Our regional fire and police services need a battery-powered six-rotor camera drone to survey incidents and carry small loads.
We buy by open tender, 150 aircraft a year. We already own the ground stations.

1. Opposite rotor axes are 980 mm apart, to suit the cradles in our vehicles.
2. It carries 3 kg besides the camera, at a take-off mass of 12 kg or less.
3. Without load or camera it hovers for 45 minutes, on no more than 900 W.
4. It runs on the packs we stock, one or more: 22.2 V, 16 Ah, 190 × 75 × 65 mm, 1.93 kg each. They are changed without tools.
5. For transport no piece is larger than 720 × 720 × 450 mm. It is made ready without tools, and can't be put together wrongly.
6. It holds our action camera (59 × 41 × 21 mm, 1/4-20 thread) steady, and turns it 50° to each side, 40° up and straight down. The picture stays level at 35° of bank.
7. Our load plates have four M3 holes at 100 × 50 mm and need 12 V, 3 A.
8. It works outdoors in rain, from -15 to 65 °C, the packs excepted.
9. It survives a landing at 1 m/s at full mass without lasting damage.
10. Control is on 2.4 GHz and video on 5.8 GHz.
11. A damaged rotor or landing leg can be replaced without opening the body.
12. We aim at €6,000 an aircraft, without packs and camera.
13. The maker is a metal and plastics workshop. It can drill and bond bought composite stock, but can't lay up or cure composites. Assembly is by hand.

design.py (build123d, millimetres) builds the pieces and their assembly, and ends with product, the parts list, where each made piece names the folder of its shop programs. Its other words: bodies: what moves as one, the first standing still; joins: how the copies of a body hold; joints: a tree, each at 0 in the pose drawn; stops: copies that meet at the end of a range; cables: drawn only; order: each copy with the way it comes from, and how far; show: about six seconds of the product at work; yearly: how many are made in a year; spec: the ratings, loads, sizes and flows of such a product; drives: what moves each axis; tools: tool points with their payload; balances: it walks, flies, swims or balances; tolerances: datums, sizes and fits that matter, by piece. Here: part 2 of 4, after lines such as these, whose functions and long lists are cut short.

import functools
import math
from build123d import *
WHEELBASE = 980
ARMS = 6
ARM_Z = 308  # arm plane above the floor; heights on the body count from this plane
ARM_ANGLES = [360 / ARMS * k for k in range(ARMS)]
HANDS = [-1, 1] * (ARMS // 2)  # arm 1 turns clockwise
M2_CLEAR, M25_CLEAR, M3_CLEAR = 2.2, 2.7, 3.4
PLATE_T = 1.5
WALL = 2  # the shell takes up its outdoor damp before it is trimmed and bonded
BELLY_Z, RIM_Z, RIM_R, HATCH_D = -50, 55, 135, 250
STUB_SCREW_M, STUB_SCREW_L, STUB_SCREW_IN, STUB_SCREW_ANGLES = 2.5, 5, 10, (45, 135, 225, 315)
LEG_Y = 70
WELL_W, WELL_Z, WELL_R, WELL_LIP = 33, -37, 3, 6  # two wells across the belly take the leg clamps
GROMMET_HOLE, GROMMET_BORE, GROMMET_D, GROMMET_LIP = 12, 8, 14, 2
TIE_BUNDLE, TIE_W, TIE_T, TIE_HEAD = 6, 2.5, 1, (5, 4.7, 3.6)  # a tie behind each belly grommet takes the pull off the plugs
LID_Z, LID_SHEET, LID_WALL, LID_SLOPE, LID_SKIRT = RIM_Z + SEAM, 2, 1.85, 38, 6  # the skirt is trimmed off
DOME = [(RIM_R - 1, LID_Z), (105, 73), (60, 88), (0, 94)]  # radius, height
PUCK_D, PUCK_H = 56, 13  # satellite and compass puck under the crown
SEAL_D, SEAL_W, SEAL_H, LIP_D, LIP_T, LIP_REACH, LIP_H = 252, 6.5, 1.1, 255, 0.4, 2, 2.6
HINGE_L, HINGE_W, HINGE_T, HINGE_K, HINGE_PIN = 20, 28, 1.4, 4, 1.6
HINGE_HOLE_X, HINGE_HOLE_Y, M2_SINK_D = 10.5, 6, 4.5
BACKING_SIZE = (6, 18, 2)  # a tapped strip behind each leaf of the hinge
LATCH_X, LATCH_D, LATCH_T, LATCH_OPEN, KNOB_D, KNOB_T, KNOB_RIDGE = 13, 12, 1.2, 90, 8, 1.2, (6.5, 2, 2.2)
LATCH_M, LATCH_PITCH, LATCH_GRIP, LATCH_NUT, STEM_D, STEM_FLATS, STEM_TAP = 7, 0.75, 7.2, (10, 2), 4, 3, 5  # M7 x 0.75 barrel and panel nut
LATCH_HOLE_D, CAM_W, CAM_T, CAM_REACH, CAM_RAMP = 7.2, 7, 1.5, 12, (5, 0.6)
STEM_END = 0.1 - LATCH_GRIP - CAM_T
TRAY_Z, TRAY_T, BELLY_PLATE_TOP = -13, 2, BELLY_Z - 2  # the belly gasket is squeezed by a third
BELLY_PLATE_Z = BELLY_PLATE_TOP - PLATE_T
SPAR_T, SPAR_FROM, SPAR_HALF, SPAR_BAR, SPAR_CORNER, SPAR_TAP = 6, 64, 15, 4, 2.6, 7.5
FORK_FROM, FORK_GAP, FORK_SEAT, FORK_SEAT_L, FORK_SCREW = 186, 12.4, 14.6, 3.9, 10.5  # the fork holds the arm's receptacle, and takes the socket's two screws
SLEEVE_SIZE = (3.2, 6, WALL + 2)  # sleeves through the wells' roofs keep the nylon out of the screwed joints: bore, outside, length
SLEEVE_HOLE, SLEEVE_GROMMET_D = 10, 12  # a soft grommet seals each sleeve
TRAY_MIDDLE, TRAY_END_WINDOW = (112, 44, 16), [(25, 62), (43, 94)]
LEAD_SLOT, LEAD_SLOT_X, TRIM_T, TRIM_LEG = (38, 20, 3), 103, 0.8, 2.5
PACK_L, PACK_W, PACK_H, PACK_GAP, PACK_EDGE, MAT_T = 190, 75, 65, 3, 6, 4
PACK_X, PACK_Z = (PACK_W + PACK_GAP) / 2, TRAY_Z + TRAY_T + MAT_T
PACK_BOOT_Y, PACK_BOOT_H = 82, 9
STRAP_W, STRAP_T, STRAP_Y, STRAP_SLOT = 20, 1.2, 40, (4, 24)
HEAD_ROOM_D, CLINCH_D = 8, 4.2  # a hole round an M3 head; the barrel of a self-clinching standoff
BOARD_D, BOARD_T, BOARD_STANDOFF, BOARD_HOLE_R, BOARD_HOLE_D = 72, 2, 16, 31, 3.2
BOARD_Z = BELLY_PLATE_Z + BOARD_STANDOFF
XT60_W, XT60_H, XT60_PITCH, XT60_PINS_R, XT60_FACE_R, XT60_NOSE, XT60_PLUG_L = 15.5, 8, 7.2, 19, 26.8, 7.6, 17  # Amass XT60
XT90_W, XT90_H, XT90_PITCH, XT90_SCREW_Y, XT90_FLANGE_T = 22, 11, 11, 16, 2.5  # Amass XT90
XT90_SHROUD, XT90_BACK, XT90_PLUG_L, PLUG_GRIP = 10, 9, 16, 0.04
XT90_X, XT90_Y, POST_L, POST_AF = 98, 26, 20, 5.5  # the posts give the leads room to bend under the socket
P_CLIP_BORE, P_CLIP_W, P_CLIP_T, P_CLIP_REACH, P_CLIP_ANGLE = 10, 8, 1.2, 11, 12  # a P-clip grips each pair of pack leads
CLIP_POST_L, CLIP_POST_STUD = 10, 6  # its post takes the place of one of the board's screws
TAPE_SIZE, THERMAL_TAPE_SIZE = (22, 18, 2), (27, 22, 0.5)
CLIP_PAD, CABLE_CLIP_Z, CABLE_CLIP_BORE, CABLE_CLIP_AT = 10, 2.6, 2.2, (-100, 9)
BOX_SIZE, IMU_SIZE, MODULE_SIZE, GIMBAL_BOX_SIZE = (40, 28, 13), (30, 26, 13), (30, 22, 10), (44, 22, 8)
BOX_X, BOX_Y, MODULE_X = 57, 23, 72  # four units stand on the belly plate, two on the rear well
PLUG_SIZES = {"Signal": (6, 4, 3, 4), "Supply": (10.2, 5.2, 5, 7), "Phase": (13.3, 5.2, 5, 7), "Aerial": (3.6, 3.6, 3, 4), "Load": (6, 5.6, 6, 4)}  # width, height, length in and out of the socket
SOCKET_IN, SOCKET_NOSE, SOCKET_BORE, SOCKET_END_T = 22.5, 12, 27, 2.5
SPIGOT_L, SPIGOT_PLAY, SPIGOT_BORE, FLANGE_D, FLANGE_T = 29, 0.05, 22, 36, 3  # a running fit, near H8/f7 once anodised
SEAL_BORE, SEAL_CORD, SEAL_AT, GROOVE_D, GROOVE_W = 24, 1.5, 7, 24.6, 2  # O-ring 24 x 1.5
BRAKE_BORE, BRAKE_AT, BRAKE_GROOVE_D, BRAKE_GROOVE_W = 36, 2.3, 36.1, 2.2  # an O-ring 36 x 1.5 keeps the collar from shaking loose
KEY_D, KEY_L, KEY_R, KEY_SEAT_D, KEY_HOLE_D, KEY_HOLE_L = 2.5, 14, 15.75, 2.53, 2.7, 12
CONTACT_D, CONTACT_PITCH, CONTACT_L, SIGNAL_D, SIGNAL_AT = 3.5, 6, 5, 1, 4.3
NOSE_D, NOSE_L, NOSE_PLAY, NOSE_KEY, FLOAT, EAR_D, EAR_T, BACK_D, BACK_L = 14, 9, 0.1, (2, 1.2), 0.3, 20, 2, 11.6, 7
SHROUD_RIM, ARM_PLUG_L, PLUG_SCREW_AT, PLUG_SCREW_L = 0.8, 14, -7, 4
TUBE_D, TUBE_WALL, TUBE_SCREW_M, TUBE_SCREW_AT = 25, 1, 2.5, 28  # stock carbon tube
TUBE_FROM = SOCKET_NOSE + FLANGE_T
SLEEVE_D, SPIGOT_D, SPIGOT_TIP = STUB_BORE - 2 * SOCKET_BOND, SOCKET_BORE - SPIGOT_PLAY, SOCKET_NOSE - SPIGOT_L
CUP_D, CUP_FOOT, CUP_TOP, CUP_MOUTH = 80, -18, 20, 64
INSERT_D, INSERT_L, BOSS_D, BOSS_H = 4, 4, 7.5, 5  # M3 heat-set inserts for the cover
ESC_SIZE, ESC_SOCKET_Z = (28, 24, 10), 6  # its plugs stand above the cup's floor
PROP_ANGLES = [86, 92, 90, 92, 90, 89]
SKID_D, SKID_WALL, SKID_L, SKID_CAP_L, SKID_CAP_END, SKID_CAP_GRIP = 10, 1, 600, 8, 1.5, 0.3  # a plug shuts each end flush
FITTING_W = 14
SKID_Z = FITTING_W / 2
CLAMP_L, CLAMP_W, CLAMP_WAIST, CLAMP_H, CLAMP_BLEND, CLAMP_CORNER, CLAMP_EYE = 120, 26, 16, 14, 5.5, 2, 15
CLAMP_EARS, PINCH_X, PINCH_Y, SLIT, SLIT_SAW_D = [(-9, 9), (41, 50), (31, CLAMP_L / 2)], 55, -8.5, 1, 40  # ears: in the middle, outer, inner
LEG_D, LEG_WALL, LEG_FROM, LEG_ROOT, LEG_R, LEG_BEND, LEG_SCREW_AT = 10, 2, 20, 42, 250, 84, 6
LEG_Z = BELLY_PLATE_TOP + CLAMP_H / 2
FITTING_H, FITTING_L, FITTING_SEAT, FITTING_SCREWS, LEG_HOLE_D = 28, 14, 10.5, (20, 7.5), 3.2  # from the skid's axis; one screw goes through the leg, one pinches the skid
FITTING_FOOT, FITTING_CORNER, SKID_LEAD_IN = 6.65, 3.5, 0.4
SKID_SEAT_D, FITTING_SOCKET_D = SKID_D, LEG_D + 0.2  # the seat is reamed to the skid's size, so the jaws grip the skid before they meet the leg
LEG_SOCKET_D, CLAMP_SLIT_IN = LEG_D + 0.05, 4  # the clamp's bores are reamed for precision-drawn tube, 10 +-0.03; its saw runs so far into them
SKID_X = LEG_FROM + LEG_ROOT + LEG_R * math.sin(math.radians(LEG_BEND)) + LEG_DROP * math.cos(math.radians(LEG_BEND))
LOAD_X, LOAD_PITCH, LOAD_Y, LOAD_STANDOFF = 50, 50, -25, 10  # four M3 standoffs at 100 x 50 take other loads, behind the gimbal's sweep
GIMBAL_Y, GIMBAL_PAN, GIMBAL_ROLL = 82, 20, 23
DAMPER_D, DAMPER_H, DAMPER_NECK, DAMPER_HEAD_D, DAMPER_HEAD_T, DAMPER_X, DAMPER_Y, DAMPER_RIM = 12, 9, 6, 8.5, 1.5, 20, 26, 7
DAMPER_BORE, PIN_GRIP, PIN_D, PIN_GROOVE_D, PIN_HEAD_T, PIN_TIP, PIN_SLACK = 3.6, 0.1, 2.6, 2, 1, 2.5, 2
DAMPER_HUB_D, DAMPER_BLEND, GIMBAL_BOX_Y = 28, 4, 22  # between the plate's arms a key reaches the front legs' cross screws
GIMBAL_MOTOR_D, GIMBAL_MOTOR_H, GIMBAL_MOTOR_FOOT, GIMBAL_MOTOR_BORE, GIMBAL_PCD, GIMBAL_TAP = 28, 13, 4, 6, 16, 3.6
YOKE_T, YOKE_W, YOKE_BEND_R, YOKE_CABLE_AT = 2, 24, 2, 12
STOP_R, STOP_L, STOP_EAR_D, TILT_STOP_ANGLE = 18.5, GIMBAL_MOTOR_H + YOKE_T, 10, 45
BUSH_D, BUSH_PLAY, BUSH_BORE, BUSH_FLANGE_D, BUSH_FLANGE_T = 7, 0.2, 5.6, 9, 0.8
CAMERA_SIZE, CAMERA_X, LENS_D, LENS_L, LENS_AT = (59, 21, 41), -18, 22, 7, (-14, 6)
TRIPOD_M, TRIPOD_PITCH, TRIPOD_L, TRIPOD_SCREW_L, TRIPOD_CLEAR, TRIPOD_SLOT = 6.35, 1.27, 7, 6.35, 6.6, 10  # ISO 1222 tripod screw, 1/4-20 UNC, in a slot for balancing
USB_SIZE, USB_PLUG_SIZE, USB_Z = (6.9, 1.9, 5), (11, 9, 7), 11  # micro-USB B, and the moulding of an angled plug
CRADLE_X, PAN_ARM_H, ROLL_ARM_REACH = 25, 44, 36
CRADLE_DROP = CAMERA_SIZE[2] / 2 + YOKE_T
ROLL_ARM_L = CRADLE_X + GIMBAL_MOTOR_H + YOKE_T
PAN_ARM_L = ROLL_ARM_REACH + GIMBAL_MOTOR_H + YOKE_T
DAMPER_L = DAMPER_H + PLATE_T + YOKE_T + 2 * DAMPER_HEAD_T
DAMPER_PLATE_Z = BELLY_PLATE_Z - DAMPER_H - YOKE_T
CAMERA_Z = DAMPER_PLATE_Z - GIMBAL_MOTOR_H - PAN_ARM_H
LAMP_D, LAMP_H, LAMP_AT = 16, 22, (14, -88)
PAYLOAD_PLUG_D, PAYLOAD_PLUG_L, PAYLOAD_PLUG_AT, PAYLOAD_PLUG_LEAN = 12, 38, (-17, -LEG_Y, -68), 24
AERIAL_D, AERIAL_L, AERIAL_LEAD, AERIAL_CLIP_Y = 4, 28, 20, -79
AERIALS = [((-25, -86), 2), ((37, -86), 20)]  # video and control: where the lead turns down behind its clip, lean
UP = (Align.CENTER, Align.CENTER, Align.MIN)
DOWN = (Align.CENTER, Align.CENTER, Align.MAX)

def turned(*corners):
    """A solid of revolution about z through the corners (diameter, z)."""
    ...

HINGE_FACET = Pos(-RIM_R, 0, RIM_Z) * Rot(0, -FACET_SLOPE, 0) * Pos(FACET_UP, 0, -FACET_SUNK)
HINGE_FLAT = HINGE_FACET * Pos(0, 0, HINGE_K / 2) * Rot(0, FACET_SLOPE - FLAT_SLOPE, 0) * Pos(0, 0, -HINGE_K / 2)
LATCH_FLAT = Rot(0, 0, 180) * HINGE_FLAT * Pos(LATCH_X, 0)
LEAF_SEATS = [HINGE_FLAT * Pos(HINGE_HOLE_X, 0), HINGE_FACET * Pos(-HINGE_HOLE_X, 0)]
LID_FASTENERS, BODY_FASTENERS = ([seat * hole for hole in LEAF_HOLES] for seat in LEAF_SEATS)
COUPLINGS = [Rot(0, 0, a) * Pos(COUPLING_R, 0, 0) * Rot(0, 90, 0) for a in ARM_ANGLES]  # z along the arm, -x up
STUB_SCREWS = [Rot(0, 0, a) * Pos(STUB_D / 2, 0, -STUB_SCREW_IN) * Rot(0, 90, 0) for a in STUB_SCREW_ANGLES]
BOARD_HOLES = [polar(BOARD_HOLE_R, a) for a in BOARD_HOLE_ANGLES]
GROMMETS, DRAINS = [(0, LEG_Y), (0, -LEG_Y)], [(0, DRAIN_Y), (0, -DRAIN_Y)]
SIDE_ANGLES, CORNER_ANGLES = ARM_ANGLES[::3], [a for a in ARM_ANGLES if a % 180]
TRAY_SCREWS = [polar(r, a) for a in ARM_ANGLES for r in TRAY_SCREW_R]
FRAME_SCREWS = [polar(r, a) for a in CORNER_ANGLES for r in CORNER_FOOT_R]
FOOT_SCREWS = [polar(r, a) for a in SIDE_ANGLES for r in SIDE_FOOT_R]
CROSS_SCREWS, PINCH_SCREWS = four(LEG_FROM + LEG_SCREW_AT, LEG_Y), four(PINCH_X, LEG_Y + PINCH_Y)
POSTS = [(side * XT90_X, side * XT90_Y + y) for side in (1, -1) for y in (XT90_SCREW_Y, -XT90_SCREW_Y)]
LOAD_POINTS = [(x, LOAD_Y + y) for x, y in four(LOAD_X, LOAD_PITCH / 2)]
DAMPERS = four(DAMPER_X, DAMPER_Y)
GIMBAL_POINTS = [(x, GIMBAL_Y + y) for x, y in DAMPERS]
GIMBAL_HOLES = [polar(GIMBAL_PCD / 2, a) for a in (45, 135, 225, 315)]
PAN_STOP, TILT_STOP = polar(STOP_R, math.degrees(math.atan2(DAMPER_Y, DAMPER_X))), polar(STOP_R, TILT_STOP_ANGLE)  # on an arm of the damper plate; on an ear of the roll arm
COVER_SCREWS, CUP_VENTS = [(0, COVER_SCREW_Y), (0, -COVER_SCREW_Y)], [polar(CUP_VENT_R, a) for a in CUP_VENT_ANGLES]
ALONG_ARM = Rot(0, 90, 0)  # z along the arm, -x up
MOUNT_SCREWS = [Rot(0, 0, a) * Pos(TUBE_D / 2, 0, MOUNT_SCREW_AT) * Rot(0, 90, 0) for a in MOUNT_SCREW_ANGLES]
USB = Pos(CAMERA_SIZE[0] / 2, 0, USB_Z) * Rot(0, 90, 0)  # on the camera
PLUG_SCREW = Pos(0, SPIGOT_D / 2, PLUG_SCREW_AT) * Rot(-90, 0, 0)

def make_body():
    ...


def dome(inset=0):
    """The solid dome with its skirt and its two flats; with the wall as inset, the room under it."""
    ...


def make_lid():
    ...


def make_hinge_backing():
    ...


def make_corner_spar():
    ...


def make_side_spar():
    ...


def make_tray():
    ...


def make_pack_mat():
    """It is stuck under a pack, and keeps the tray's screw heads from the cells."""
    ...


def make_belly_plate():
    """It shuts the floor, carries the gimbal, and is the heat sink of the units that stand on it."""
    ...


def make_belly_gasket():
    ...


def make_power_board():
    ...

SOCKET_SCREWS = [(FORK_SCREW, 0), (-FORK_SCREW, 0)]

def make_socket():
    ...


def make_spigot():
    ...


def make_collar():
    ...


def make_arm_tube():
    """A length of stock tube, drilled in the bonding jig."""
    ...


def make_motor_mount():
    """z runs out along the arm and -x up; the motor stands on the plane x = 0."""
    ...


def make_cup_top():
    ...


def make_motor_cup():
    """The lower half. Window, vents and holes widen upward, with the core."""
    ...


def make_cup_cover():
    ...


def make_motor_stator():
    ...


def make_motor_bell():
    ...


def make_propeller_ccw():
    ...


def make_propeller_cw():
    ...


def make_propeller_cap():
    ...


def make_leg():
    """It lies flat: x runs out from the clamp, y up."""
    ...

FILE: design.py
def clamp_outline():
    end, wide = CLAMP_L / 2, CLAMP_W / 2
    with BuildSketch() as outline:
        Rectangle(CLAMP_L, CLAMP_WAIST)
        for (start, stop), sides in zip(CLAMP_EARS, ((1, -1), (1,), (-1,))):
            for side in sides:
                Polygon(*[(x, side * y) for x, y in ((stop + wide, 0), (stop, wide), (start, wide), (start - wide, 0))][::side], align=None)
        mirror(about=Plane.YZ)
        Rectangle(CLAMP_L, CLAMP_W, mode=Mode.INTERSECT)
        fillet(outline.vertices().filter_by(lambda corner: abs(corner.X) < end - 1), CLAMP_BLEND)
        fillet(outline.vertices().filter_by(lambda corner: abs(corner.X) > end - 1), CLAMP_CORNER)
    return outline.sketch


CLAMP_HOLES = [(x, y - LEG_Y) for x, y in FRAME_SCREWS if y > 0]
CLAMP_THREADS = [(x, y - LEG_Y) for x, y in CROSS_SCREWS + PINCH_SCREWS if y > 0]
CLAMP_BORE_L, CLAMP_LEAD_IN_D = CLAMP_L / 2 - LEG_FROM + 0.5, LEG_SOCKET_D + 0.8
CLAMP_MOUTHS = [Location((side * CLAMP_L / 2, 0, 0), (0, side * 90, 0)) for side in (1, -1)]
SLIT_Y = CLAMP_SLIT_IN - (LEG_D + SLIT_SAW_D) / 2  # the saw's way


def make_leg_clamp():
    """The origin lies on the legs' axis; +y points away from the aircraft's middle."""
    with BuildPart() as clamp:
        with BuildSketch():
            add(clamp_outline())
            Circle(CLAMP_EYE / 2, mode=Mode.SUBTRACT)
            with Locations(*CLAMP_HOLES):
                Circle(M3_CLEAR / 2, mode=Mode.SUBTRACT)
            with Locations(*CLAMP_THREADS):
                Circle(3 / 2, mode=Mode.SUBTRACT)
        extrude(amount=CLAMP_H / 2, both=True)
        with Locations(*CLAMP_MOUTHS):
            CounterSinkHole(LEG_SOCKET_D / 2, CLAMP_LEAD_IN_D / 2, CLAMP_BORE_L, 90)
        with Locations((PINCH_X, PINCH_Y), (-PINCH_X, PINCH_Y)):
            Cylinder(M3_CLEAR / 2, CLAMP_H, align=DOWN, mode=Mode.SUBTRACT)
        with Locations((PINCH_X, SLIT_Y), (-PINCH_X, SLIT_Y)):
            Cylinder(SLIT_SAW_D / 2, SLIT, mode=Mode.SUBTRACT)
        with Locations((PINCH_X + SLIT_SAW_D / 2, SLIT_Y), (-PINCH_X - SLIT_SAW_D / 2, SLIT_Y)):
            Box(SLIT_SAW_D, SLIT_SAW_D, SLIT, mode=Mode.SUBTRACT)
    return clamp.part


def fitting_outline():
    with BuildSketch() as outline:
        with Locations((0, -FITTING_FOOT)):
            Rectangle(FITTING_W, FITTING_FOOT + FITTING_H, align=(Align.CENTER, Align.MIN))
        fillet(outline.vertices().group_by(Axis.Y)[0], FITTING_CORNER)
    return outline.sketch


def make_skid_fitting():
    """z along the skid, y up the leg."""
    with BuildPart() as fitting:
        with BuildSketch():
            add(fitting_outline())
            Rectangle(SLIT, FITTING_H, align=(Align.CENTER, Align.MIN), mode=Mode.SUBTRACT)
        extrude(amount=FITTING_L / 2, both=True)
        with Locations(*[side * Pos(0, 0, FITTING_L / 2) for side in (Pos(), FLIP)]):
            CounterSinkHole(SKID_SEAT_D / 2, SKID_SEAT_D / 2 + SKID_LEAD_IN, FITTING_L, 90)
        with Locations(Location((0, FITTING_H, 0), (-90, 0, 0))):
            Cylinder(FITTING_SOCKET_D / 2, FITTING_H - FITTING_SEAT, align=DOWN, mode=Mode.SUBTRACT)
        with Locations(*[Location((0, y, 0), (0, 90, 0)) for y in FITTING_SCREWS]):
            Hole(M3_CLEAR / 2, FITTING_W)
    return fitting.part


# ==== Gimbal

def motor_holes():
    with BuildSketch() as holes:
        Circle(BUSH_D / 2)
        with Locations(*GIMBAL_HOLES):
            Circle(M2_CLEAR / 2)
    return holes.sketch


def make_damper_plate():
    with BuildPart() as plate:
        with BuildSketch() as outline:
            Circle(DAMPER_HUB_D / 2)
            for end in DAMPERS[:2]:
                SlotCenterPoint((0, 0), end, DAMPER_D)
            fillet(outline.vertices().filter_by(lambda corner: math.hypot(corner.X, corner.Y) < DAMPER_HUB_D / 2 + 1 and abs(corner.Y) > 1), DAMPER_BLEND)
            add(motor_holes(), mode=Mode.SUBTRACT)
            with Locations(*DAMPERS):
                Circle(DAMPER_NECK / 2, mode=Mode.SUBTRACT)
            with Locations(PAN_STOP):
                Circle(M3_CLEAR / 2, mode=Mode.SUBTRACT)
        extrude(amount=YOKE_T)
    return plate.part


def stop_ear():
    """It carries the tilt stop; the origin lies on the motor's axis, and y points along the strip to its end."""
    with BuildSketch() as ear:
        SlotCenterPoint(Vector(TILT_STOP) / 2, TILT_STOP, STOP_EAR_D)
        with Locations(TILT_STOP):
            Circle(M3_CLEAR / 2, mode=Mode.SUBTRACT)
        Circle(YOKE_W / 2 - 1, mode=Mode.SUBTRACT)
    return ear.sketch


def yoke(foot, upright, foot_holes, cable_hole=False, ear=False):
    """A strip bent square, its outer corner on the y axis: the foot runs along x, the upright along z, each to the middle of its holes."""
    with BuildPart() as arm:
        with BuildSketch(Plane.XZ) as side:
            Polygon((0, 0), (foot, 0), (foot, YOKE_T), (YOKE_T, YOKE_T), (YOKE_T, upright), (0, upright), align=None)
            fillet(side.vertices().sort_by_distance((YOKE_T, YOKE_T, 0))[0], YOKE_BEND_R)
            fillet(side.vertices().sort_by_distance((0, 0, 0))[0], YOKE_BEND_R + YOKE_T)
        extrude(amount=YOKE_W / 2, both=True)
        head = Plane((0, 0, upright), (0, 1, 0), (1, 0, 0))
        for plane, holes in ((Plane((foot, 0, 0)), foot_holes), (head, motor_holes())):
            with BuildSketch(plane):
                Circle(YOKE_W / 2)
            extrude(amount=YOKE_T)
            with BuildSketch(plane):
                add(holes)
            extrude(amount=YOKE_T, mode=Mode.SUBTRACT)
        if cable_hole:
            with Locations(Location((0, 0, YOKE_CABLE_AT), (0, 90, 0))):
                Hole(BUSH_D / 2, 2 * YOKE_T)
        if ear:
            with BuildSketch(head):
                add(stop_ear())
            extrude(amount=YOKE_T)
    return arm.part


def make_pan_arm():
    return yoke(PAN_ARM_L, PAN_ARM_H, motor_holes(), cable_hole=True)


def make_roll_arm():
    return yoke(ROLL_ARM_L, ROLL_ARM_REACH, motor_holes(), ear=True)


def make_camera_cradle():
    with BuildSketch() as tripod_slot:
        SlotOverall(TRIPOD_SLOT, TRIPOD_CLEAR)
    return yoke(CRADLE_X - CAMERA_X, CRADLE_DROP, tripod_slot.sketch)


# ==== Bought parts

def screw(head, m, length):
    """ISO 7380 "button", ISO 4762 "cap" or ISO 10642 "sunk" screw; the origin lies under the head, on a sunk one's top."""
    top = {"button": 0.55 * m, "cap": m, "sunk": 0}[head]
    heads = {"button": [(1.9 * m, 0), (1.9 * m, 0.1 * m), (1.5 * m, 0.36 * m), (0.8 * m, top)],
             "cap": [(1.85 * m, 0), (1.85 * m, 0.9 * m), (1.7 * m, top)], "sunk": [(2.24 * m, 0)]}
    with BuildPart() as piece:
        add(turned((0, -length), (0.8 * m, -length), (m, 0.1 * m - length), (m, -0.62 * m if head == "sunk" else 0), *heads[head], (0, top)))
        with BuildSketch(Plane.XY.offset(top)):
            RegularPolygon(m / 3, 6, major_radius=False)
        extrude(amount=-0.38 * m, mode=Mode.SUBTRACT)
    return piece.part


def hexagon(m, flats, height, collar=0):
    """A nut; a lock nut has a collar."""
    with BuildPart() as piece:
        with BuildSketch():
            RegularPolygon(flats / 2, 6, major_radius=False)
        extrude(amount=height)
        if collar:
            Cylinder(flats / 2 - 0.2, height + collar, align=UP)
        Hole(m / 2)
    return piece.part


def hexagon_post(length, stud=0):
    """An M3 standoff, tapped through, or with a stud below and a hole as deep above."""
    with BuildPart() as post:
        Cylinder(0.59 * POST_AF, length, align=UP)
        chamfer(post.edges().filter_by(GeomType.CIRCLE), 0.08 * POST_AF)
        with BuildSketch():
            RegularPolygon(POST_AF / 2, 6, major_radius=False, rotation=30)
        extrude(amount=length, mode=Mode.INTERSECT)
        with Locations((0, 0, length)):
            Hole(3 / 2, stud or length)
        if stud:
            Cylinder(3 / 2, stud, align=DOWN)
    return post.part


def make_p_clip():
    """The origin lies under its screw; the leads run along x."""
    outside = P_CLIP_BORE / 2 + P_CLIP_T
    with BuildPart() as clip:
        with BuildSketch(Plane.YZ):
            with Locations((-P_CLIP_REACH, 0)):
                Rectangle(P_CLIP_REACH + P_CLIP_W / 2, 2 * P_CLIP_T, align=Align.MIN)
            with Locations((-P_CLIP_REACH, outside)):
                Circle(outside)
                Circle(P_CLIP_BORE / 2, mode=Mode.SUBTRACT)
        extrude(amount=P_CLIP_W / 2, both=True)
        Hole(M3_CLEAR / 2)
    return clip.part


def edge_trim(length, width, corner, half=False):
    """A channel round a window of the tray, or round the half of it that is a slot; the origin lies in its middle, on the tray's underside."""
    with BuildPart() as trim:
        for skin, mode in ((TRIM_T, Mode.ADD), (0, Mode.SUBTRACT)):
            with BuildSketch(Plane.XY.offset(-skin)):
                RectangleRounded(length + 2 * TRIM_LEG, width + 2 * TRIM_LEG, corner + TRIM_LEG)
                RectangleRounded(length - 2 * skin, width - 2 * skin, corner - skin, mode=Mode.SUBTRACT)
            extrude(amount=TRAY_T + 2 * skin, mode=mode)
        if half:
            split(bisect_by=Plane.YZ, keep=Keep.BOTTOM)
    return trim.part


def sleeve(bore, d, height, z=0):
    return turned((bore, z), (d, z), (d, z + height), (bore, z + height))


def make_set_screw():
    """ISO 4026 M3; the origin lies in its top."""
    with BuildPart() as piece:
        add(turned((0, -PLUG_SCREW_L), (2.3, -PLUG_SCREW_L), (3, 0.35 - PLUG_SCREW_L), (3, 0), (0, 0)))
        with BuildSketch():
            RegularPolygon(1.5 / 2, 6, major_radius=False)
        extrude(amount=-1.5, mode=Mode.SUBTRACT)
    return piece.part


def make_lid_seal():
    foot, tip = RIM_Z + SEAL_H / 2, LIP_D + 2 * LIP_REACH
    with BuildPart() as seal:
        add(turned((LIP_D - 2 * LIP_T, foot), (LIP_D + LIP_T, foot), (tip + 3 * LIP_T, RIM_Z + LIP_H), (tip, RIM_Z + LIP_H)))
        add(dome(LID_WALL - LIP_T / 4), mode=Mode.INTERSECT)
        add(sleeve(SEAL_D, SEAL_D + 2 * SEAL_W, SEAL_H, RIM_Z))
    return seal.part


def make_key_pin():
    return turned((0, 0), (KEY_D - 0.2, 0), (KEY_D, 0.4), (KEY_D, KEY_L - 0.1), (KEY_D - 0.2, KEY_L), (0, KEY_L))


def o_ring(bore, cord=SEAL_CORD):
    with BuildPart() as ring:
        Torus((bore + cord) / 2, cord / 2)
    return ring.part


def contacts(play=0):
    with BuildSketch() as pins:
        with Locations((CONTACT_PITCH / 2, 0), (-CONTACT_PITCH / 2, 0)):
            Circle(CONTACT_D / 2 + play)
        with Locations((SIGNAL_D, -SIGNAL_AT), (-SIGNAL_D, -SIGNAL_AT)):
            Circle(SIGNAL_D / 2 + play)
    return pins.sketch


def nose(play=0):
    """The receptacle's nose with its keyway; with play, the hollow of the plug's shroud."""
    with BuildSketch() as outline:
        Circle(NOSE_D / 2 + play)
        with Locations((0, NOSE_D / 2)):
            Rectangle(NOSE_KEY[0] - 2 * play, 2 * NOSE_KEY[1] - 2 * play, mode=Mode.SUBTRACT)
    return outline.sketch


def make_arm_plug():
    """The origin lies on the spigot's nose."""
    floor = SOCKET_END_T - SOCKET_IN + NOSE_L + FLOAT - SPIGOT_TIP
    with BuildPart() as plug:
        add(turned((0, 0), (NOSE_D, 0), (NOSE_D + 2 * SHROUD_RIM + 0.4, -SHROUD_RIM), (SPIGOT_BORE + 2, -SHROUD_RIM), (SPIGOT_BORE + 2, 0), (SPIGOT_BORE - 0.1, 0),
                   (SPIGOT_BORE - 0.1, ARM_PLUG_L), (0, ARM_PLUG_L)))
        with BuildSketch(Plane.XY.offset(floor)):
            add(nose(NOSE_PLAY))
        extrude(amount=-floor - SHROUD_RIM, mode=Mode.SUBTRACT)
        with BuildSketch(Plane.XY.offset(floor)):
            add(contacts())
        extrude(amount=-CONTACT_L)
        with Locations(*[Pos(0, 0, -SPIGOT_TIP) * Rot(0, 0, a) * PLUG_SCREW for a in (0, 180)]):  # a seat for the set screw of either hand
            Hole(3.1 / 2, PLUG_SCREW_L + FLOAT)
    return plug.part


def make_arm_receptacle():
    """The origin lies on the socket's inner end; the ears lie on each side of the spar's fork."""
    face = SOCKET_END_T + NOSE_L
    with BuildPart() as receptacle:
        Cylinder(EAR_D / 2, EAR_T, align=DOWN)
        with Locations((EAR_D / 2, 0), (-EAR_D / 2, 0)):
            Box(EAR_D - FORK_SEAT + FLOAT, SPAR_T + 2 * FLOAT, EAR_T, align=DOWN, mode=Mode.SUBTRACT)
        Cylinder(BACK_D / 2, BACK_L, align=DOWN)
        extrude(nose(), amount=face, dir=(0, 0, 1))
        chamfer(receptacle.edges().group_by(Axis.Z)[-1].filter_by(GeomType.CIRCLE), 0.5)
        with BuildSketch(Plane.XY.offset(face)):
            add(contacts(0.03))
        extrude(amount=-CONTACT_L, mode=Mode.SUBTRACT)
    return receptacle.part


def plug_outline(kind, less=0):
    width, height, *_ = PLUG_SIZES[kind]
    with BuildSketch() as outline:
        if kind == "Aerial":
            Circle((width - less) / 2)
        else:
            add(keyed(width - less, height - less))
    return outline.sketch


def make_plug(kind):
    """The origin lies in the mouth of its socket, and z points out."""
    *_, inside, outside = PLUG_SIZES[kind]
    with BuildPart() as plug:
        with BuildSketch(Plane.XY.offset(-inside)):
            add(plug_outline(kind))
        extrude(amount=inside + outside)
    return plug.part


def case(size, sockets):
    """An electronic unit: a rounded case with its keyed sockets."""
    width, length, height = size
    with BuildPart() as unit:
        with BuildSketch():
            RectangleRounded(width, length, 2)
        extrude(amount=height)
        chamfer(unit.edges().group_by(Axis.Z)[-1], 0.6)
        for kind, at in sockets.values():
            with BuildSketch(Plane(at)):
                add(plug_outline(kind, PLUG_GRIP))
            extrude(amount=-PLUG_SIZES[kind][2], mode=Mode.SUBTRACT)
    return unit.part


def slab(size):
    with BuildPart() as piece:
        Box(*size, align=UP)
    return piece.part


def make_pack():
    with BuildPart() as pack:
        Box(PACK_W, PACK_L, PACK_H, align=UP)
        fillet(pack.edges(), PACK_EDGE)
        with Locations((0, PACK_BOOT_Y, PACK_H)):  # boot over the leads
            Box(2 * XT90_PITCH, 14, PACK_BOOT_H, align=UP)
    return pack.part


def make_strap():
    with BuildPart() as strap:
        with BuildSketch(Plane.XZ):
            with Locations((0, (PACK_H + TRAY_Z - PACK_Z) / 2)):
                RectangleRounded(PACK_W + 2 * STRAP_T, PACK_H + PACK_Z - TRAY_Z + 2 * STRAP_T, 0.5 + STRAP_T)
                RectangleRounded(PACK_W, PACK_H + PACK_Z - TRAY_Z, 0.5, mode=Mode.SUBTRACT)
        extrude(amount=STRAP_W / 2, both=True)
    return strap.part


def keyed(width, height):
    """The outline of an XT plug: two corners are cut, so that it fits one way only."""
    with BuildSketch() as outline:
        Rectangle(height, width)
        chamfer(outline.vertices().group_by(Axis.Y)[-1], height / 4)
    return outline.sketch


def make_xt60_socket():
    """z points out along the plug; the origin lies in its face."""
    with BuildPart() as socket:
        Box(XT60_H, XT60_W, XT60_FACE_R - XT60_PINS_R + 1.8, align=DOWN)
        extrude(keyed(XT60_W - 2 + PLUG_GRIP, XT60_H - 2 + PLUG_GRIP), amount=XT60_NOSE, dir=(0, 0, 1))
    return socket.part


def make_xt60_plug():
    with BuildPart() as plug:
        extrude(keyed(XT60_W, XT60_H), amount=XT60_PLUG_L, dir=(0, 0, 1))
        extrude(keyed(XT60_W - 2, XT60_H - 2), amount=XT60_NOSE + 0.2, dir=(0, 0, 1), mode=Mode.SUBTRACT)
    return plug.part


def make_xt90_socket():
    with BuildPart() as socket:
        with BuildSketch():
            SlotOverall(2 * XT90_SCREW_Y + 9, XT90_H + 3, rotation=90)
        extrude(amount=XT90_FLANGE_T)
        with BuildSketch(Plane.XY.offset(-XT90_BACK)):
            add(keyed(XT90_W, XT90_H))
        extrude(amount=XT90_BACK + XT90_SHROUD)
        with BuildSketch(Plane.XY.offset(XT90_SHROUD)):
            add(keyed(XT90_W - 2, XT90_H - 2))
        extrude(amount=-XT90_SHROUD, mode=Mode.SUBTRACT)
        with Locations((0, XT90_SCREW_Y), (0, -XT90_SCREW_Y)):
            Hole(M3_CLEAR / 2)
    return socket.part


def make_xt90_plug():
    with BuildPart() as plug:
        extrude(keyed(XT90_W, XT90_H), amount=XT90_PLUG_L, dir=(0, 0, 1))
        extrude(keyed(XT90_W - 2 + PLUG_GRIP, XT90_H - 2 + PLUG_GRIP), amount=XT90_SHROUD - 0.2, dir=(0, 0, -1))
    return plug.part


def make_grommet():
    """It is pushed in from outside, its tapered lip first; the origin lies on the wall's outer face."""
    return turned((GROMMET_BORE, GROMMET_LIP), (GROMMET_D, GROMMET_LIP), (GROMMET_D, 0), (GROMMET_HOLE, 0), (GROMMET_HOLE, -WALL),
                  (GROMMET_D, -WALL), (GROMMET_D, -WALL - 0.8), (GROMMET_HOLE - 1, -WALL - GROMMET_LIP), (GROMMET_BORE, -WALL - GROMMET_LIP))


def make_sleeve_grommet():
    """The origin lies on the wall's outer face, and z points in."""
    _, bore, length = SLEEVE_SIZE
    lip = (length - WALL) / 2
    return turned((bore, -lip), (SLEEVE_GROMMET_D - lip, -lip), (SLEEVE_GROMMET_D, 0), (SLEEVE_HOLE, 0), (SLEEVE_HOLE, WALL),
                  (SLEEVE_GROMMET_D, WALL), (SLEEVE_GROMMET_D - lip, WALL + lip), (bore, WALL + lip))


def make_cable_tie():
    """The bundle runs along y."""
    r = TIE_BUNDLE / 2
    with BuildPart() as tie:
        with BuildSketch(Plane.XZ):
            for size, mode in ((r + TIE_T, Mode.ADD), (r, Mode.SUBTRACT)):
                Circle(size, mode=mode)
                Rectangle(size, size, align=Align.MAX, mode=mode)
        extrude(amount=TIE_W / 2, both=True)
        with Locations((-r - TIE_T / 2, 0, -r)):
            Box(*TIE_HEAD, align=DOWN)
    return tie.part


def make_cable_bush():
    """The origin lies under the flange."""
    return turned((BUSH_BORE, -YOKE_T), (BUSH_D - BUSH_PLAY, -YOKE_T), (BUSH_D - BUSH_PLAY, 0), (BUSH_FLANGE_D, 0), (BUSH_FLANGE_D, BUSH_FLANGE_T), (BUSH_BORE, BUSH_FLANGE_T))


def make_cable_clip():
    """The cable runs along x."""
    with BuildPart() as clip:
        Box(CLIP_PAD, CLIP_PAD, 1, align=UP)
        with BuildSketch(Plane.YZ):
            with Locations((0, CABLE_CLIP_Z)):
                Circle(CABLE_CLIP_Z - 0.4)
                Circle(CABLE_CLIP_BORE / 2, mode=Mode.SUBTRACT)
        extrude(amount=CLIP_PAD / 4, both=True)
    return clip.part


def make_skid():
    return sleeve(SKID_D - 2 * SKID_WALL, SKID_D, SKID_L, -SKID_L / 2)


def make_skid_cap():
    """The origin lies on the tube's end."""
    shank = SKID_D - 2 * SKID_WALL + SKID_CAP_GRIP
    return turned((0, -SKID_CAP_L), (shank - 1, -SKID_CAP_L), (shank, 1 - SKID_CAP_L), (shank, 0), (SKID_D, 0), (SKID_D, SKID_CAP_END - 0.5), (SKID_D - 1, SKID_CAP_END), (0, SKID_CAP_END))

def make_damper():
    """The origin lies on its top; the upper neck takes the belly plate, the lower the damper plate."""
    bore, neck, head, ball_top = DAMPER_BORE / 2, DAMPER_NECK / 2, DAMPER_HEAD_D / 2, -DAMPER_HEAD_T - PLATE_T
    ball_foot, foot = ball_top - DAMPER_H, DAMPER_HEAD_T - DAMPER_L
    with BuildPart() as damper:
        with BuildSketch(Plane.XZ):
            with BuildLine():
                Polyline((head, ball_top), (neck, ball_top), (neck, -DAMPER_HEAD_T), (head, -DAMPER_HEAD_T), (head, 0.5 - DAMPER_HEAD_T), (neck, 0), (bore, 0),
                         (bore, -DAMPER_L), (neck, -DAMPER_L), (head, foot - 0.5), (head, foot), (neck, foot), (neck, ball_foot), (head, ball_foot))
                ThreePointArc((head, ball_top), (DAMPER_D / 2, ball_top - DAMPER_H / 2), (head, ball_foot))
            make_face()
        revolve(axis=Axis.Z)
    return damper.part


def make_drop_pin():
    """The origin lies under the head."""
    grip, seat, top = DAMPER_BORE + PIN_GRIP, -PLATE_T - DAMPER_HEAD_T, -DAMPER_L - PIN_SLACK
    foot = top - PIN_HEAD_T
    return turned((0, PIN_HEAD_T), (DAMPER_HEAD_D, PIN_HEAD_T), (DAMPER_HEAD_D, 0), (grip, 0), (grip, seat), (PIN_D, seat - 1), (PIN_D, top), (PIN_GROOVE_D, top),
                  (PIN_GROOVE_D, foot), (PIN_D, foot), (PIN_GROOVE_D / 2, foot - PIN_TIP), (0, foot - PIN_TIP))


def make_gimbal_stator():
    with BuildPart() as stator:
        add(turned((GIMBAL_MOTOR_BORE, 0), (GIMBAL_MOTOR_D, 0), (GIMBAL_MOTOR_D, GIMBAL_MOTOR_FOOT), (GIMBAL_MOTOR_D - 5, GIMBAL_MOTOR_FOOT),
                   (GIMBAL_MOTOR_D - 5, GIMBAL_MOTOR_H - GIMBAL_MOTOR_FOOT), (GIMBAL_MOTOR_BORE, GIMBAL_MOTOR_H - GIMBAL_MOTOR_FOOT)))
        with Locations(*GIMBAL_HOLES):
            Hole(2 / 2, GIMBAL_TAP)
    return stator.part


def make_gimbal_rotor():
    inside, roof = GIMBAL_MOTOR_D - 4.9, GIMBAL_MOTOR_H - GIMBAL_MOTOR_FOOT + 0.05
    with BuildPart() as rotor:
        add(turned((inside, GIMBAL_MOTOR_FOOT + 0.4), (GIMBAL_MOTOR_D, GIMBAL_MOTOR_FOOT + 0.4), (GIMBAL_MOTOR_D, GIMBAL_MOTOR_H - 1), (GIMBAL_MOTOR_D - 2, GIMBAL_MOTOR_H),
                   (GIMBAL_MOTOR_BORE, GIMBAL_MOTOR_H), (GIMBAL_MOTOR_BORE, roof), (inside, roof)))
        with Locations(*[(x, y, GIMBAL_MOTOR_H) for x, y in GIMBAL_HOLES]):
            Hole(2 / 2, GIMBAL_TAP)
    return rotor.part


def make_camera():
    """It looks along +y."""
    width, depth, height = CAMERA_SIZE
    with BuildPart() as camera:
        Box(*CAMERA_SIZE)
        fillet(camera.edges().filter_by(Axis.Y), 4)
        with Locations(Location((LENS_AT[0], depth / 2, LENS_AT[1]), (-90, 0, 0))):
            Cylinder(LENS_D / 2, LENS_L, align=UP)
        with Locations(Location((LENS_AT[0], depth / 2 + LENS_L, LENS_AT[1]), (-90, 0, 0))):
            Cone(LENS_D / 2 - 5, LENS_D / 2 - 2, 1.5, align=DOWN, mode=Mode.SUBTRACT)
        with Locations((0, -depth / 2, 0)):  # screen
            Box(width - 12, 0.8, height - 10, mode=Mode.SUBTRACT)
        with Locations((width / 4, 0, height / 2)):  # shutter
            Cylinder(5, 2)
        with Locations((0, 0, -height / 2)):
            Hole(TRIPOD_M / 2, TRIPOD_L)
        with Locations(USB):
            Box(USB_SIZE[1] - PLUG_GRIP, USB_SIZE[0] - PLUG_GRIP, USB_SIZE[2], align=DOWN, mode=Mode.SUBTRACT)
    return camera.part


def make_camera_plug():
    """The origin lies in the mouth of its socket; the lead leaves along +x."""
    with BuildPart() as plug:
        Box(USB_PLUG_SIZE[1], USB_PLUG_SIZE[0], USB_PLUG_SIZE[2], align=UP)
        chamfer(plug.edges().group_by(Axis.Z)[-1], 1)
        Box(USB_SIZE[1], USB_SIZE[0], USB_SIZE[2], align=DOWN)
    return plug.part


def make_puck():
    return turned((0, 0), (PUCK_D, 0), (PUCK_D, PUCK_H - 3), (PUCK_D - 6, PUCK_H), (0, PUCK_H))


def make_lamp():
    with BuildPart() as lamp:
        Cylinder(LAMP_D / 2, LAMP_H, align=DOWN)
        fillet(lamp.edges().group_by(Axis.Z)[0], LAMP_D / 2 - 1)
    return lamp.part


def make_payload_plug():
    d, length = PAYLOAD_PLUG_D, PAYLOAD_PLUG_L
    return turned((0, 0), (d / 2, 0), (d - 1, -8), (d, -9), (d, 1 - length), (d - 2, -length), (d - 4, -length), (d - 4, 8 - length), (0, 8 - length))


def make_aerial():
    return turned((0, 0), (AERIAL_D / 2, 0), (AERIAL_D, -3), (AERIAL_D, 1 - AERIAL_L), (AERIAL_D - 2, -AERIAL_L), (0, -AERIAL_L))


def hinge_leaf(side):
    """The fixed leaf (-1) has the outer knuckles and the pin, the moving leaf (1) the middle one."""
    knuckle, edge = HINGE_L / 3, HINGE_K / 2 + 0.2
    with BuildPart() as leaf:
        with Locations((side * (HINGE_W / 2 + edge) / 2, 0, 0)):
            Box(HINGE_W / 2 - edge, HINGE_L, HINGE_T, align=UP)
        fillet(leaf.edges().filter_by(Axis.Z).group_by(Axis.X)[-1 if side > 0 else 0], 2)
        for y, width in [(0, knuckle - 0.15)] if side > 0 else [(knuckle, knuckle), (-knuckle, knuckle)]:
            with Locations((side * edge / 2, y, 0)):
                Box(edge, width, HINGE_T, align=UP)
            with Locations(Location((0, y, HINGE_K / 2), (90, 0, 0))):
                Cylinder(HINGE_K / 2, width)
        with Locations(Location((0, 0, HINGE_K / 2), (90, 0, 0))):
            Cylinder(HINGE_PIN / 2 + 0.03 * (side > 0), HINGE_L, mode=Mode.SUBTRACT if side > 0 else Mode.ADD)
        with Locations((side * HINGE_HOLE_X, HINGE_HOLE_Y, HINGE_T), (side * HINGE_HOLE_X, -HINGE_HOLE_Y, HINGE_T)):
            CounterSinkHole(M2_CLEAR / 2, M2_SINK_D / 2, counter_sink_angle=90)
    return leaf.part


def make_latch_base():
    """The latch's flange and threaded barrel; the origin lies under the flange."""
    bore, end = STEM_D + 0.08, 0.05 - LATCH_GRIP
    return turned((bore, LATCH_T), (LATCH_D - LATCH_T, LATCH_T), (LATCH_D, LATCH_T / 2), (LATCH_D, 0), (LATCH_M, 0), (LATCH_M, end + 0.5), (LATCH_M - 1, end), (bore, end))


def make_latch_knob():
    """Its ridge points along the cam."""
    top, (ridge_l, ridge_w, ridge_h) = LATCH_T + KNOB_T, KNOB_RIDGE
    with BuildPart() as knob:
        add(turned((0, top), (KNOB_D - 1, top), (KNOB_D, top - 0.5), (KNOB_D, LATCH_T), (STEM_D, LATCH_T), (STEM_D, STEM_END), (0, STEM_END)))
        with BuildSketch(Plane.XY.offset(top)):
            SlotOverall(ridge_l, ridge_w)
        extrude(amount=ridge_h)
        fillet(knob.edges().group_by(Axis.Z)[-1], ridge_w / 3)
        with Locations(*[(0, side * (STEM_FLATS + STEM_D) / 2, -LATCH_GRIP) for side in (1, -1)]):
            Box(STEM_D, STEM_D, CAM_T, align=DOWN, mode=Mode.SUBTRACT)
        with Locations(Pos(0, 0, STEM_END) * FLIP):
            Hole(2 / 2, STEM_TAP)
    return knob.part


def make_latch_cam():
    """The origin lies on its top, in the latch's axis; it points down the slope."""
    ramp, drop = CAM_RAMP
    with BuildPart() as cam:
        with BuildSketch():
            with Locations(((CAM_W / 2 - CAM_REACH) / 2, 0)):
                SlotOverall(CAM_REACH + CAM_W / 2, CAM_W)
            with BuildSketch(mode=Mode.SUBTRACT):
                Circle(STEM_D / 2 + 0.02)
                Rectangle(2 * STEM_D, STEM_FLATS + 0.04, mode=Mode.INTERSECT)
        extrude(amount=-CAM_T)
        with BuildSketch(Plane.XZ):
            Polygon((ramp - CAM_REACH, 0), (-CAM_REACH, 0), (-CAM_REACH, -drop), align=None)
        extrude(amount=CAM_W, both=True, mode=Mode.SUBTRACT)
    return cam.part


# ==== Where the pieces stand

def on_top(size, kind, **spots):
    return {name: (kind, Pos(x, y, size[2])) for name, (x, y) in spots.items()}


def on_side(size, kind, facing, height=None, **spots):
    """Sockets at that height, or half way up, in the side that faces that angle; a spot counts anticlockwise along the side."""
    return {name: (kind, Rot(0, 0, facing) * Pos(size[bool(facing % 180)] / 2, along, height or size[2] / 2) * Rot(0, 90, 0)) for name, along in spots.items()}


FLIP = Rot(180, 0, 0)
CENTRE = Pos(0, 0, ARM_Z)
ARM_AXES = [CENTRE * Rot(0, 0, a) for a in ARM_ANGLES]
JOINTS = [CENTRE * coupling for coupling in COUPLINGS]
KEYED = [at * Rot(0, 0, 90 + 90 * hand) for at, hand in zip(JOINTS, HANDS)]  # socket and spigot of an anticlockwise arm are turned half round
CUPS = [arm * Pos(WHEELBASE / 2, 0, 0) for arm in ARM_AXES]
ROTORS = [cup * Rot(0, 0, angle) for cup, angle in zip(CUPS, PROP_ANGLES)]
HARNESS_PLUGS = [arm * Pos(XT60_FACE_R, 0, BOARD_Z + BOARD_T + XT60_H / 2) * Rot(0, 90, 0) for arm in ARM_AXES]
SIDES = [CENTRE * Rot(0, 0, a) for a in (0, 180)]
INLET_Z = TRAY_Z + TRAY_T + POST_L
INLETS = [side * Pos(XT90_X, XT90_Y, INLET_Z) for side in SIDES]
P_CLIP = Pos(*BOARD_HOLES[0], BOARD_Z + BOARD_T + CLIP_POST_L) * Rot(0, 0, P_CLIP_ANGLE)
PACKS = [side * Pos(PACK_X, 0, PACK_Z) for side in SIDES]
LEGS = [side * Pos(0, y, LEG_Z) for side in SIDES for y in (LEG_Y, -LEG_Y)]
SKIDS = [Rot(0, 0, a) * Pos(SKID_X, 0, SKID_Z) * Rot(90, 0, 90 - LEG_BEND) for a in (0, 180)]
FITTINGS = [skid * Pos(0, 0, z) for skid in SKIDS for z in (-LEG_Y, LEG_Y)]
HINGE, LATCH = CENTRE * HINGE_FACET, CENTRE * LATCH_FLAT
CROWN = CENTRE * Pos(0, 0, DOME[-1][1] - LID_WALL - TAPE_SIZE[2])
DAMPER_BALLS = [CENTRE * Pos(x, y, BELLY_PLATE_TOP + DAMPER_HEAD_T) for x, y in GIMBAL_POINTS]
PAN_MOTOR = CENTRE * Pos(0, GIMBAL_Y, DAMPER_PLATE_Z) * FLIP
PAN = CENTRE * Pos(0, GIMBAL_Y, CAMERA_Z) * Rot(0, 0, GIMBAL_PAN)
ROLL = PAN * Rot(0, GIMBAL_ROLL, 0)
CAMERA = ROLL * Pos(CAMERA_X, 0, 0)
ROLL_MOTOR = PAN * Pos(0, YOKE_T - PAN_ARM_L, 0) * Rot(-90, 0, 0)
TILT_MOTOR = ROLL * Pos(ROLL_ARM_L - YOKE_T, 0, 0) * Rot(0, -90, 0)
GIMBAL_STATORS = [PAN_MOTOR, ROLL_MOTOR, TILT_MOTOR]
GIMBAL_ROTORS = [PAN_MOTOR * Rot(0, 0, -GIMBAL_PAN), ROLL_MOTOR * Rot(0, 0, GIMBAL_ROLL), TILT_MOTOR]
BUSHES = [place for at in GIMBAL_STATORS for place in (at * Pos(0, 0, -YOKE_T) * FLIP, at * Pos(0, 0, GIMBAL_MOTOR_H + YOKE_T))]
BUSHES.append(PAN * Pos(0, -PAN_ARM_L, PAN_ARM_H - YOKE_CABLE_AT) * Rot(90, 0, 0))
STOPS = [CENTRE * Pos(0, GIMBAL_Y, DAMPER_PLATE_Z) * Pos(PAN_STOP) * FLIP, TILT_MOTOR * Pos(TILT_STOP)]
PAYLOAD_PLUG = CENTRE * Pos(PAYLOAD_PLUG_AT) * Rot(0, -PAYLOAD_PLUG_LEAN, 0)
AERIAL_ROOTS = [CENTRE * Pos(*at, BELLY_PLATE_Z - CABLE_CLIP_Z) * Rot(0, -lean, 0) for at, lean in AERIALS]
CLIPS = [CENTRE * Pos(*CABLE_CLIP_AT, TRAY_Z + TRAY_T), *[CENTRE * Pos(x, AERIAL_CLIP_Y, BELLY_PLATE_Z) * FLIP * Rot(0, 0, 90) for (x, _), _ in AERIALS]]

# Electronic units: the cool ones stand on foam tape, the warm ones on thermal tape.
FOAM_TAPED = {
    "Flight controller-1": CENTRE * Pos(BOX_X, -BOX_Y, BELLY_PLATE_TOP), "Inertial unit-1": CENTRE * Pos(-BOX_X, BOX_Y, BELLY_PLATE_TOP),
    "Power module-1": CENTRE * Pos(MODULE_X, -LEG_Y, WELL_Z + WALL), "Overlay unit-1": CENTRE * Pos(-MODULE_X, -LEG_Y, WELL_Z + WALL),
    "Gimbal controller-1": CENTRE * Pos(0, GIMBAL_BOX_Y, BELLY_PLATE_Z) * Rot(0, 180, 0)}
THERMAL_TAPED = {
    **{f"Speed controller-{k + 1}": cup * Pos(0, 0, CUP_FOOT) for k, cup in enumerate(CUPS)},
    "Video transmitter-1": CENTRE * Pos(-BOX_X, -BOX_Y, BELLY_PLATE_TOP), "Load converter-1": CENTRE * Pos(BOX_X, BOX_Y, BELLY_PLATE_TOP)}
UNITS = {name: at * Pos(0, 0, tape[2]) for units, tape in ((FOAM_TAPED, TAPE_SIZE), (THERMAL_TAPED, THERMAL_TAPE_SIZE)) for name, at in units.items()}
SOCKETS = {
    "Flight controller": on_top(BOX_SIZE, "Signal", motor_1=(15, 7), motor_2=(9, 7), motor_3=(3, 7), gimbal=(-3, 7), inertial=(-9, 7), motor_4=(-15, 7),
                                supply=(15, -7), motor_6=(9, -7), motor_5=(3, -7), lamp=(-3, -7)) | on_top(BOX_SIZE, "Aerial", aerial=(-15, -7)),
    "Inertial unit": on_top(IMU_SIZE, "Signal", controller=(8, 0), puck=(-8, 0)),
    "Power module": on_side(MODULE_SIZE, "Supply", 90, supply=7) | on_side(MODULE_SIZE, "Signal", 90, overlay=-2.5, controller=-9.5),
    "Overlay unit": on_side(MODULE_SIZE, "Signal", 90, supply=-6, video=4),
    "Gimbal controller": on_side(GIMBAL_BOX_SIZE, "Signal", 90, pan=16.25, tilt=9.75, roll=3.25, gyro=-3.25, camera=-9.75, aircraft=-16.25),
    "Video transmitter": on_top(BOX_SIZE, "Signal", supply=(14, 7), gimbal=(3, -7), overlay=(-11, -7)) | on_top(BOX_SIZE, "Aerial", aerial=(14, -7)),
    "Load converter": on_top(BOX_SIZE, "Supply", supply=(-13, 5)) | on_top(BOX_SIZE, "Signal", gimbal=(0, 7), video=(-11, -4)) | on_top(BOX_SIZE, "Load", payload=(6, -7)),
    "Speed controller": on_side(ESC_SIZE, "Supply", 180, ESC_SOCKET_Z, supply=-2.5) | on_side(ESC_SIZE, "Signal", 180, ESC_SOCKET_Z, signal=6.5)
    | on_side(ESC_SIZE, "Phase", 0, ESC_SOCKET_Z, motor=0)}
PLUGS = {kind: [(unit, UNITS[unit] * at) for unit in UNITS for fits, at in SOCKETS[unit[:-2]].values() if fits == kind] for kind in PLUG_SIZES}  # one in each socket

if __name__ == "__main__":
    socket, spigot, collar, tube, cup, cup_top = make_socket(), make_spigot(), make_collar(), make_arm_tube(), make_motor_cup(), make_cup_top()
    key, seal, brake, arm_plug, receptacle = make_key_pin(), o_ring(SEAL_BORE), o_ring(BRAKE_BORE), make_arm_plug(), make_arm_receptacle()
    mount, cover, esc, stator, bell = make_motor_mount(), make_cup_cover(), case(ESC_SIZE, SOCKETS["Speed controller"]), make_motor_stator(), make_motor_bell()
    cw, ccw, cap = make_propeller_cw(), make_propeller_ccw(), make_propeller_cap()
    corner_spar, side_spar, post, mat, backing = make_corner_spar(), make_side_spar(), hexagon_post(POST_L), make_pack_mat(), make_hinge_backing()
    leg, clamp, fitting, skid, skid_cap = make_leg(), make_leg_clamp(), make_skid_fitting(), make_skid(), make_skid_cap()
    pack, strap, grommet, damper, aerial = make_pack(), make_strap(), make_grommet(), make_damper(), make_aerial()
    xt60_socket, xt60_plug, xt90_socket, xt90_plug = make_xt60_socket(), make_xt60_plug(), make_xt90_socket(), make_xt90_plug()
    gimbal_stator, gimbal_rotor, bush, clip, tie = make_gimbal_stator(), make_gimbal_rotor(), make_cable_bush(), make_cable_clip(), make_cable_tie()
    tape, thermal_tape, frame_sleeve, plug = slab(TAPE_SIZE), slab(THERMAL_TAPE_SIZE), sleeve(*SLEEVE_SIZE), {kind: make_plug(kind) for kind in PLUG_SIZES}
    slot_trim, clip_post, p_clip, sleeve_grommet = edge_trim(*LEAD_SLOT, half=True), hexagon_post(CLIP_POST_L, CLIP_POST_STUD), make_p_clip(), make_sleeve_grommet()
    drop_pin, drop_washer = make_drop_pin(), sleeve(PIN_GROOVE_D, DAMPER_HEAD_D, PIN_HEAD_T, -DAMPER_L - PIN_SLACK - PIN_HEAD_T)
    stop_post = hexagon_post(STOP_L)
    standoff = {length: sleeve(3, CLINCH_D, length) for length in (LOAD_STANDOFF, BOARD_STANDOFF)}
    m3, set_screw = {length: screw("button", 3, length) for length in (5, 6, 8, 12, 16, 20, 25)}, make_set_screw()
    stub_screw, tube_screw, m2x5, lid_screw = screw("button", STUB_SCREW_M, STUB_SCREW_L), screw("button", TUBE_SCREW_M, 4), screw("cap", 2, 5), screw("sunk", 2, 6)
    lock_nut, cover_insert = hexagon(3, 5.5, 2.4, 1.6), sleeve(3, INSERT_D, INSERT_L, -INSERT_L)
    assembly = Compound(children=[
        CENTRE * make_body(),  # Body-1
        CENTRE * make_lid(),  # Lid-1
        CENTRE * make_lid_seal(),  # Lid seal-1
        HINGE * hinge_leaf(-1),  # Hinge fixed leaf-1
        CENTRE * HINGE_FLAT * hinge_leaf(1),  # Hinge moving leaf-1
        *[CENTRE * seat * Pos(0, 0, -wall - BACKING_SIZE[2]) * backing for seat, wall in zip(LEAF_SEATS, (LID_WALL, WALL))],  # Hinge backing
        *[CENTRE * at * Pos(0, 0, HINGE_T) * lid_screw for at in LID_FASTENERS + BODY_FASTENERS],  # Lid screw, thread lock
        LATCH * make_latch_base(),  # Latch base-1
        LATCH * make_latch_knob(),  # Latch knob-1
        LATCH * Pos(0, 0, -LID_WALL) * FLIP * hexagon(LATCH_M, *LATCH_NUT),  # Latch nut-1
        LATCH * Pos(0, 0, -LATCH_GRIP) * make_latch_cam(),  # Latch cam-1
        LATCH * Pos(0, 0, -LATCH_GRIP - CAM_T) * FLIP * m2x5,  # Latch screw, thread lock-1
        *[CENTRE * Rot(0, 0, a) * Rot(90, 0, 0) * corner_spar for a in CORNER_ANGLES],  # Corner spar
        *[CENTRE * Rot(0, 0, a) * Rot(90, 0, 0) * side_spar for a in SIDE_ANGLES],  # Side spar
        *[CENTRE * Pos(x, y, WELL_Z) * sleeve_grommet for x, y in FRAME_SCREWS],  # Sleeve grommet
        *[CENTRE * Pos(x, y, BELLY_PLATE_TOP + CLAMP_H) * frame_sleeve for x, y in FRAME_SCREWS],  # Frame sleeve
        *[side * Pos(0, LEG_Y, LEG_Z) * clamp for side in SIDES],  # Leg clamp
        CENTRE * Pos(0, 0, BELLY_PLATE_Z) * make_belly_plate(),  # Belly plate-1
        CENTRE * Pos(0, 0, BELLY_PLATE_TOP) * make_belly_gasket(),  # Belly gasket-1
        *[CENTRE * Pos(x, y, BELLY_PLATE_Z) * FLIP * m3[25] for x, y in FRAME_SCREWS],  # Frame screw, thread lock
        *[CENTRE * Pos(x, y, BELLY_PLATE_Z) * FLIP * m3[8] for x, y in FOOT_SCREWS],  # Foot screw, thread lock
        *[CENTRE * Pos(x, y, BELLY_PLATE_TOP) * FLIP * standoff[LOAD_STANDOFF] for x, y in LOAD_POINTS],  # Load standoff
        *[CENTRE * Pos(x, y, BELLY_PLATE_Z) * standoff[BOARD_STANDOFF] for x, y in BOARD_HOLES],  # Board standoff
        *[CENTRE * Pos(x, y, WELL_Z) * FLIP * grommet for x, y in GROMMETS],  # Belly grommet
        *[CENTRE * Pos(x, y, WELL_Z + WALL + GROMMET_LIP + TIE_HEAD[1] / 2) * Rot(90, 0, 0) * tie for x, y in GROMMETS],  # Cable tie
        CENTRE * Pos(0, 0, TRAY_Z) * make_tray(),  # Battery tray-1
        *[CENTRE * Pos(x, y, TRAY_Z + TRAY_T) * m3[8] for x, y in TRAY_SCREWS],  # Tray screw, thread lock
        CENTRE * Pos(0, 0, TRAY_Z) * edge_trim(*TRAY_MIDDLE),  # Window trim-1
        *[side * Pos(LEAD_SLOT_X, XT90_Y, TRAY_Z) * slot_trim for side in SIDES],  # Slot trim
        *[at * clip for at in CLIPS],  # Cable clip
        *[at * Pos(0, 0, -MAT_T) * mat for at in PACKS],  # Pack mat
        *[at * pack for at in PACKS],  # Battery pack
        *[at * Pos(0, y, 0) * strap for at in PACKS for y in (STRAP_Y, -STRAP_Y)],  # Pack strap
        *[CENTRE * Pos(x, y, TRAY_Z + TRAY_T) * post for x, y in POSTS],  # Socket post
        *[CENTRE * Pos(x, y, TRAY_Z) * FLIP * m3[8] for x, y in POSTS],  # Post screw, thread lock
        *[at * xt90_socket for at in INLETS],  # Pack socket
        *[at * Pos(0, 0, XT90_SHROUD) * xt90_plug for at in INLETS],  # Pack plug
        *[CENTRE * Pos(x, y, INLET_Z + XT90_FLANGE_T) * m3[8] for x, y in POSTS],  # Pack socket screw, thread lock
        CENTRE * Pos(0, 0, BOARD_Z) * make_power_board(),  # Power board-1
        *[CENTRE * Pos(x, y, BOARD_Z + BOARD_T) * m3[8] for x, y in BOARD_HOLES[1::2]],  # Board screw, thread lock
        *[side * P_CLIP * Pos(0, 0, -CLIP_POST_L) * clip_post for side in SIDES],  # Clip post, thread lock
        *[side * P_CLIP * p_clip for side in SIDES],  # Lead clip
        *[side * P_CLIP * Pos(0, 0, 2 * P_CLIP_T) * m3[6] for side in SIDES],  # Lead clip screw, thread lock
        *[at * xt60_socket for at in HARNESS_PLUGS],  # Board socket
        *[at * xt60_plug for at in HARNESS_PLUGS],  # Harness plug
        *[at * tape for at in (*FOAM_TAPED.values(), CROWN)],  # Foam tape
        *[at * thermal_tape for at in THERMAL_TAPED.values()],  # Thermal tape
        UNITS["Flight controller-1"] * case(BOX_SIZE, SOCKETS["Flight controller"]),  # Flight controller-1
        UNITS["Inertial unit-1"] * case(IMU_SIZE, SOCKETS["Inertial unit"]),  # Inertial unit-1
        UNITS["Video transmitter-1"] * case(BOX_SIZE, SOCKETS["Video transmitter"]),  # Video transmitter-1
        UNITS["Load converter-1"] * case(BOX_SIZE, SOCKETS["Load converter"]),  # Load converter-1
        UNITS["Power module-1"] * case(MODULE_SIZE, SOCKETS["Power module"]),  # Power module-1
        UNITS["Overlay unit-1"] * case(MODULE_SIZE, SOCKETS["Overlay unit"]),  # Overlay unit-1
        UNITS["Gimbal controller-1"] * case(GIMBAL_BOX_SIZE, SOCKETS["Gimbal controller"]),  # Gimbal controller-1
        *[UNITS[f"Speed controller-{k + 1}"] * esc for k in range(ARMS)],  # Speed controller
        *[at * plug["Signal"] for _, at in PLUGS["Signal"]],  # Signal plug
        *[at * plug["Supply"] for _, at in PLUGS["Supply"]],  # Supply plug
        *[at * plug["Phase"] for _, at in PLUGS["Phase"]],  # Phase plug
        *[at * plug["Aerial"] for _, at in PLUGS["Aerial"]],  # Aerial plug
        PLUGS["Load"][0][1] * plug["Load"],  # Load plug-1
        CROWN * Pos(0, 0, -PUCK_H) * make_puck(),  # Satellite puck-1
        *[at * socket for at in KEYED],  # Arm socket
        *[at * Pos(x, y, SOCKET_END_T - SOCKET_IN) * m3[8] for at in JOINTS for x, y in SOCKET_SCREWS],  # Spar screw, thread lock
        *[at * hole * stub_screw for at in JOINTS for hole in STUB_SCREWS],  # Stub screw, thread lock
        *[at * Pos(0, 0, -SOCKET_IN) * receptacle for at in JOINTS],  # Arm receptacle
        *[at * spigot for at in KEYED],  # Arm spigot
        *[at * Pos(-KEY_R, 0, TUBE_FROM - KEY_L) * key for at in KEYED],  # Key pin
        *[at * Pos(0, 0, SEAL_AT) * seal for at in JOINTS],  # Spigot O-ring
        *[at * Pos(0, 0, BRAKE_AT) * brake for at in JOINTS],  # Collar O-ring
        *[at * Pos(0, 0, SPIGOT_TIP) * arm_plug for at in JOINTS],  # Arm plug
        *[at * PLUG_SCREW * Pos(0, 0, -FLOAT) * set_screw for at in KEYED],  # Plug set screw, thread lock
        *[at * collar for at in JOINTS],  # Collar
        *[at * Pos(0, 0, TUBE_FROM) * tube for at in JOINTS],  # Arm tube
        *[at * Pos(0, 0, TUBE_SCREW_AT) * Rot(a, 0, 0) * Pos(0, 0, TUBE_D / 2) * tube_screw for at in JOINTS for a in (90, -90)],  # Tube screw, thread lock
        *[at * ALONG_ARM * mount for at in CUPS],  # Motor mount
        *[at * ALONG_ARM * hole * tube_screw for at in CUPS for hole in MOUNT_SCREWS],  # Mount screw, thread lock
        *[at * cup for at in CUPS],  # Motor cup
        *[at * cup_top for at in CUPS],  # Cup top
        *[at * Pos(x, y, CUP_FOOT) * FLIP * cover_insert for at in CUPS for x, y in COVER_SCREWS],  # Cup insert
        *[at * Pos(0, 0, CUP_FOOT - PLATE_T) * cover for at in CUPS],  # Cup cover
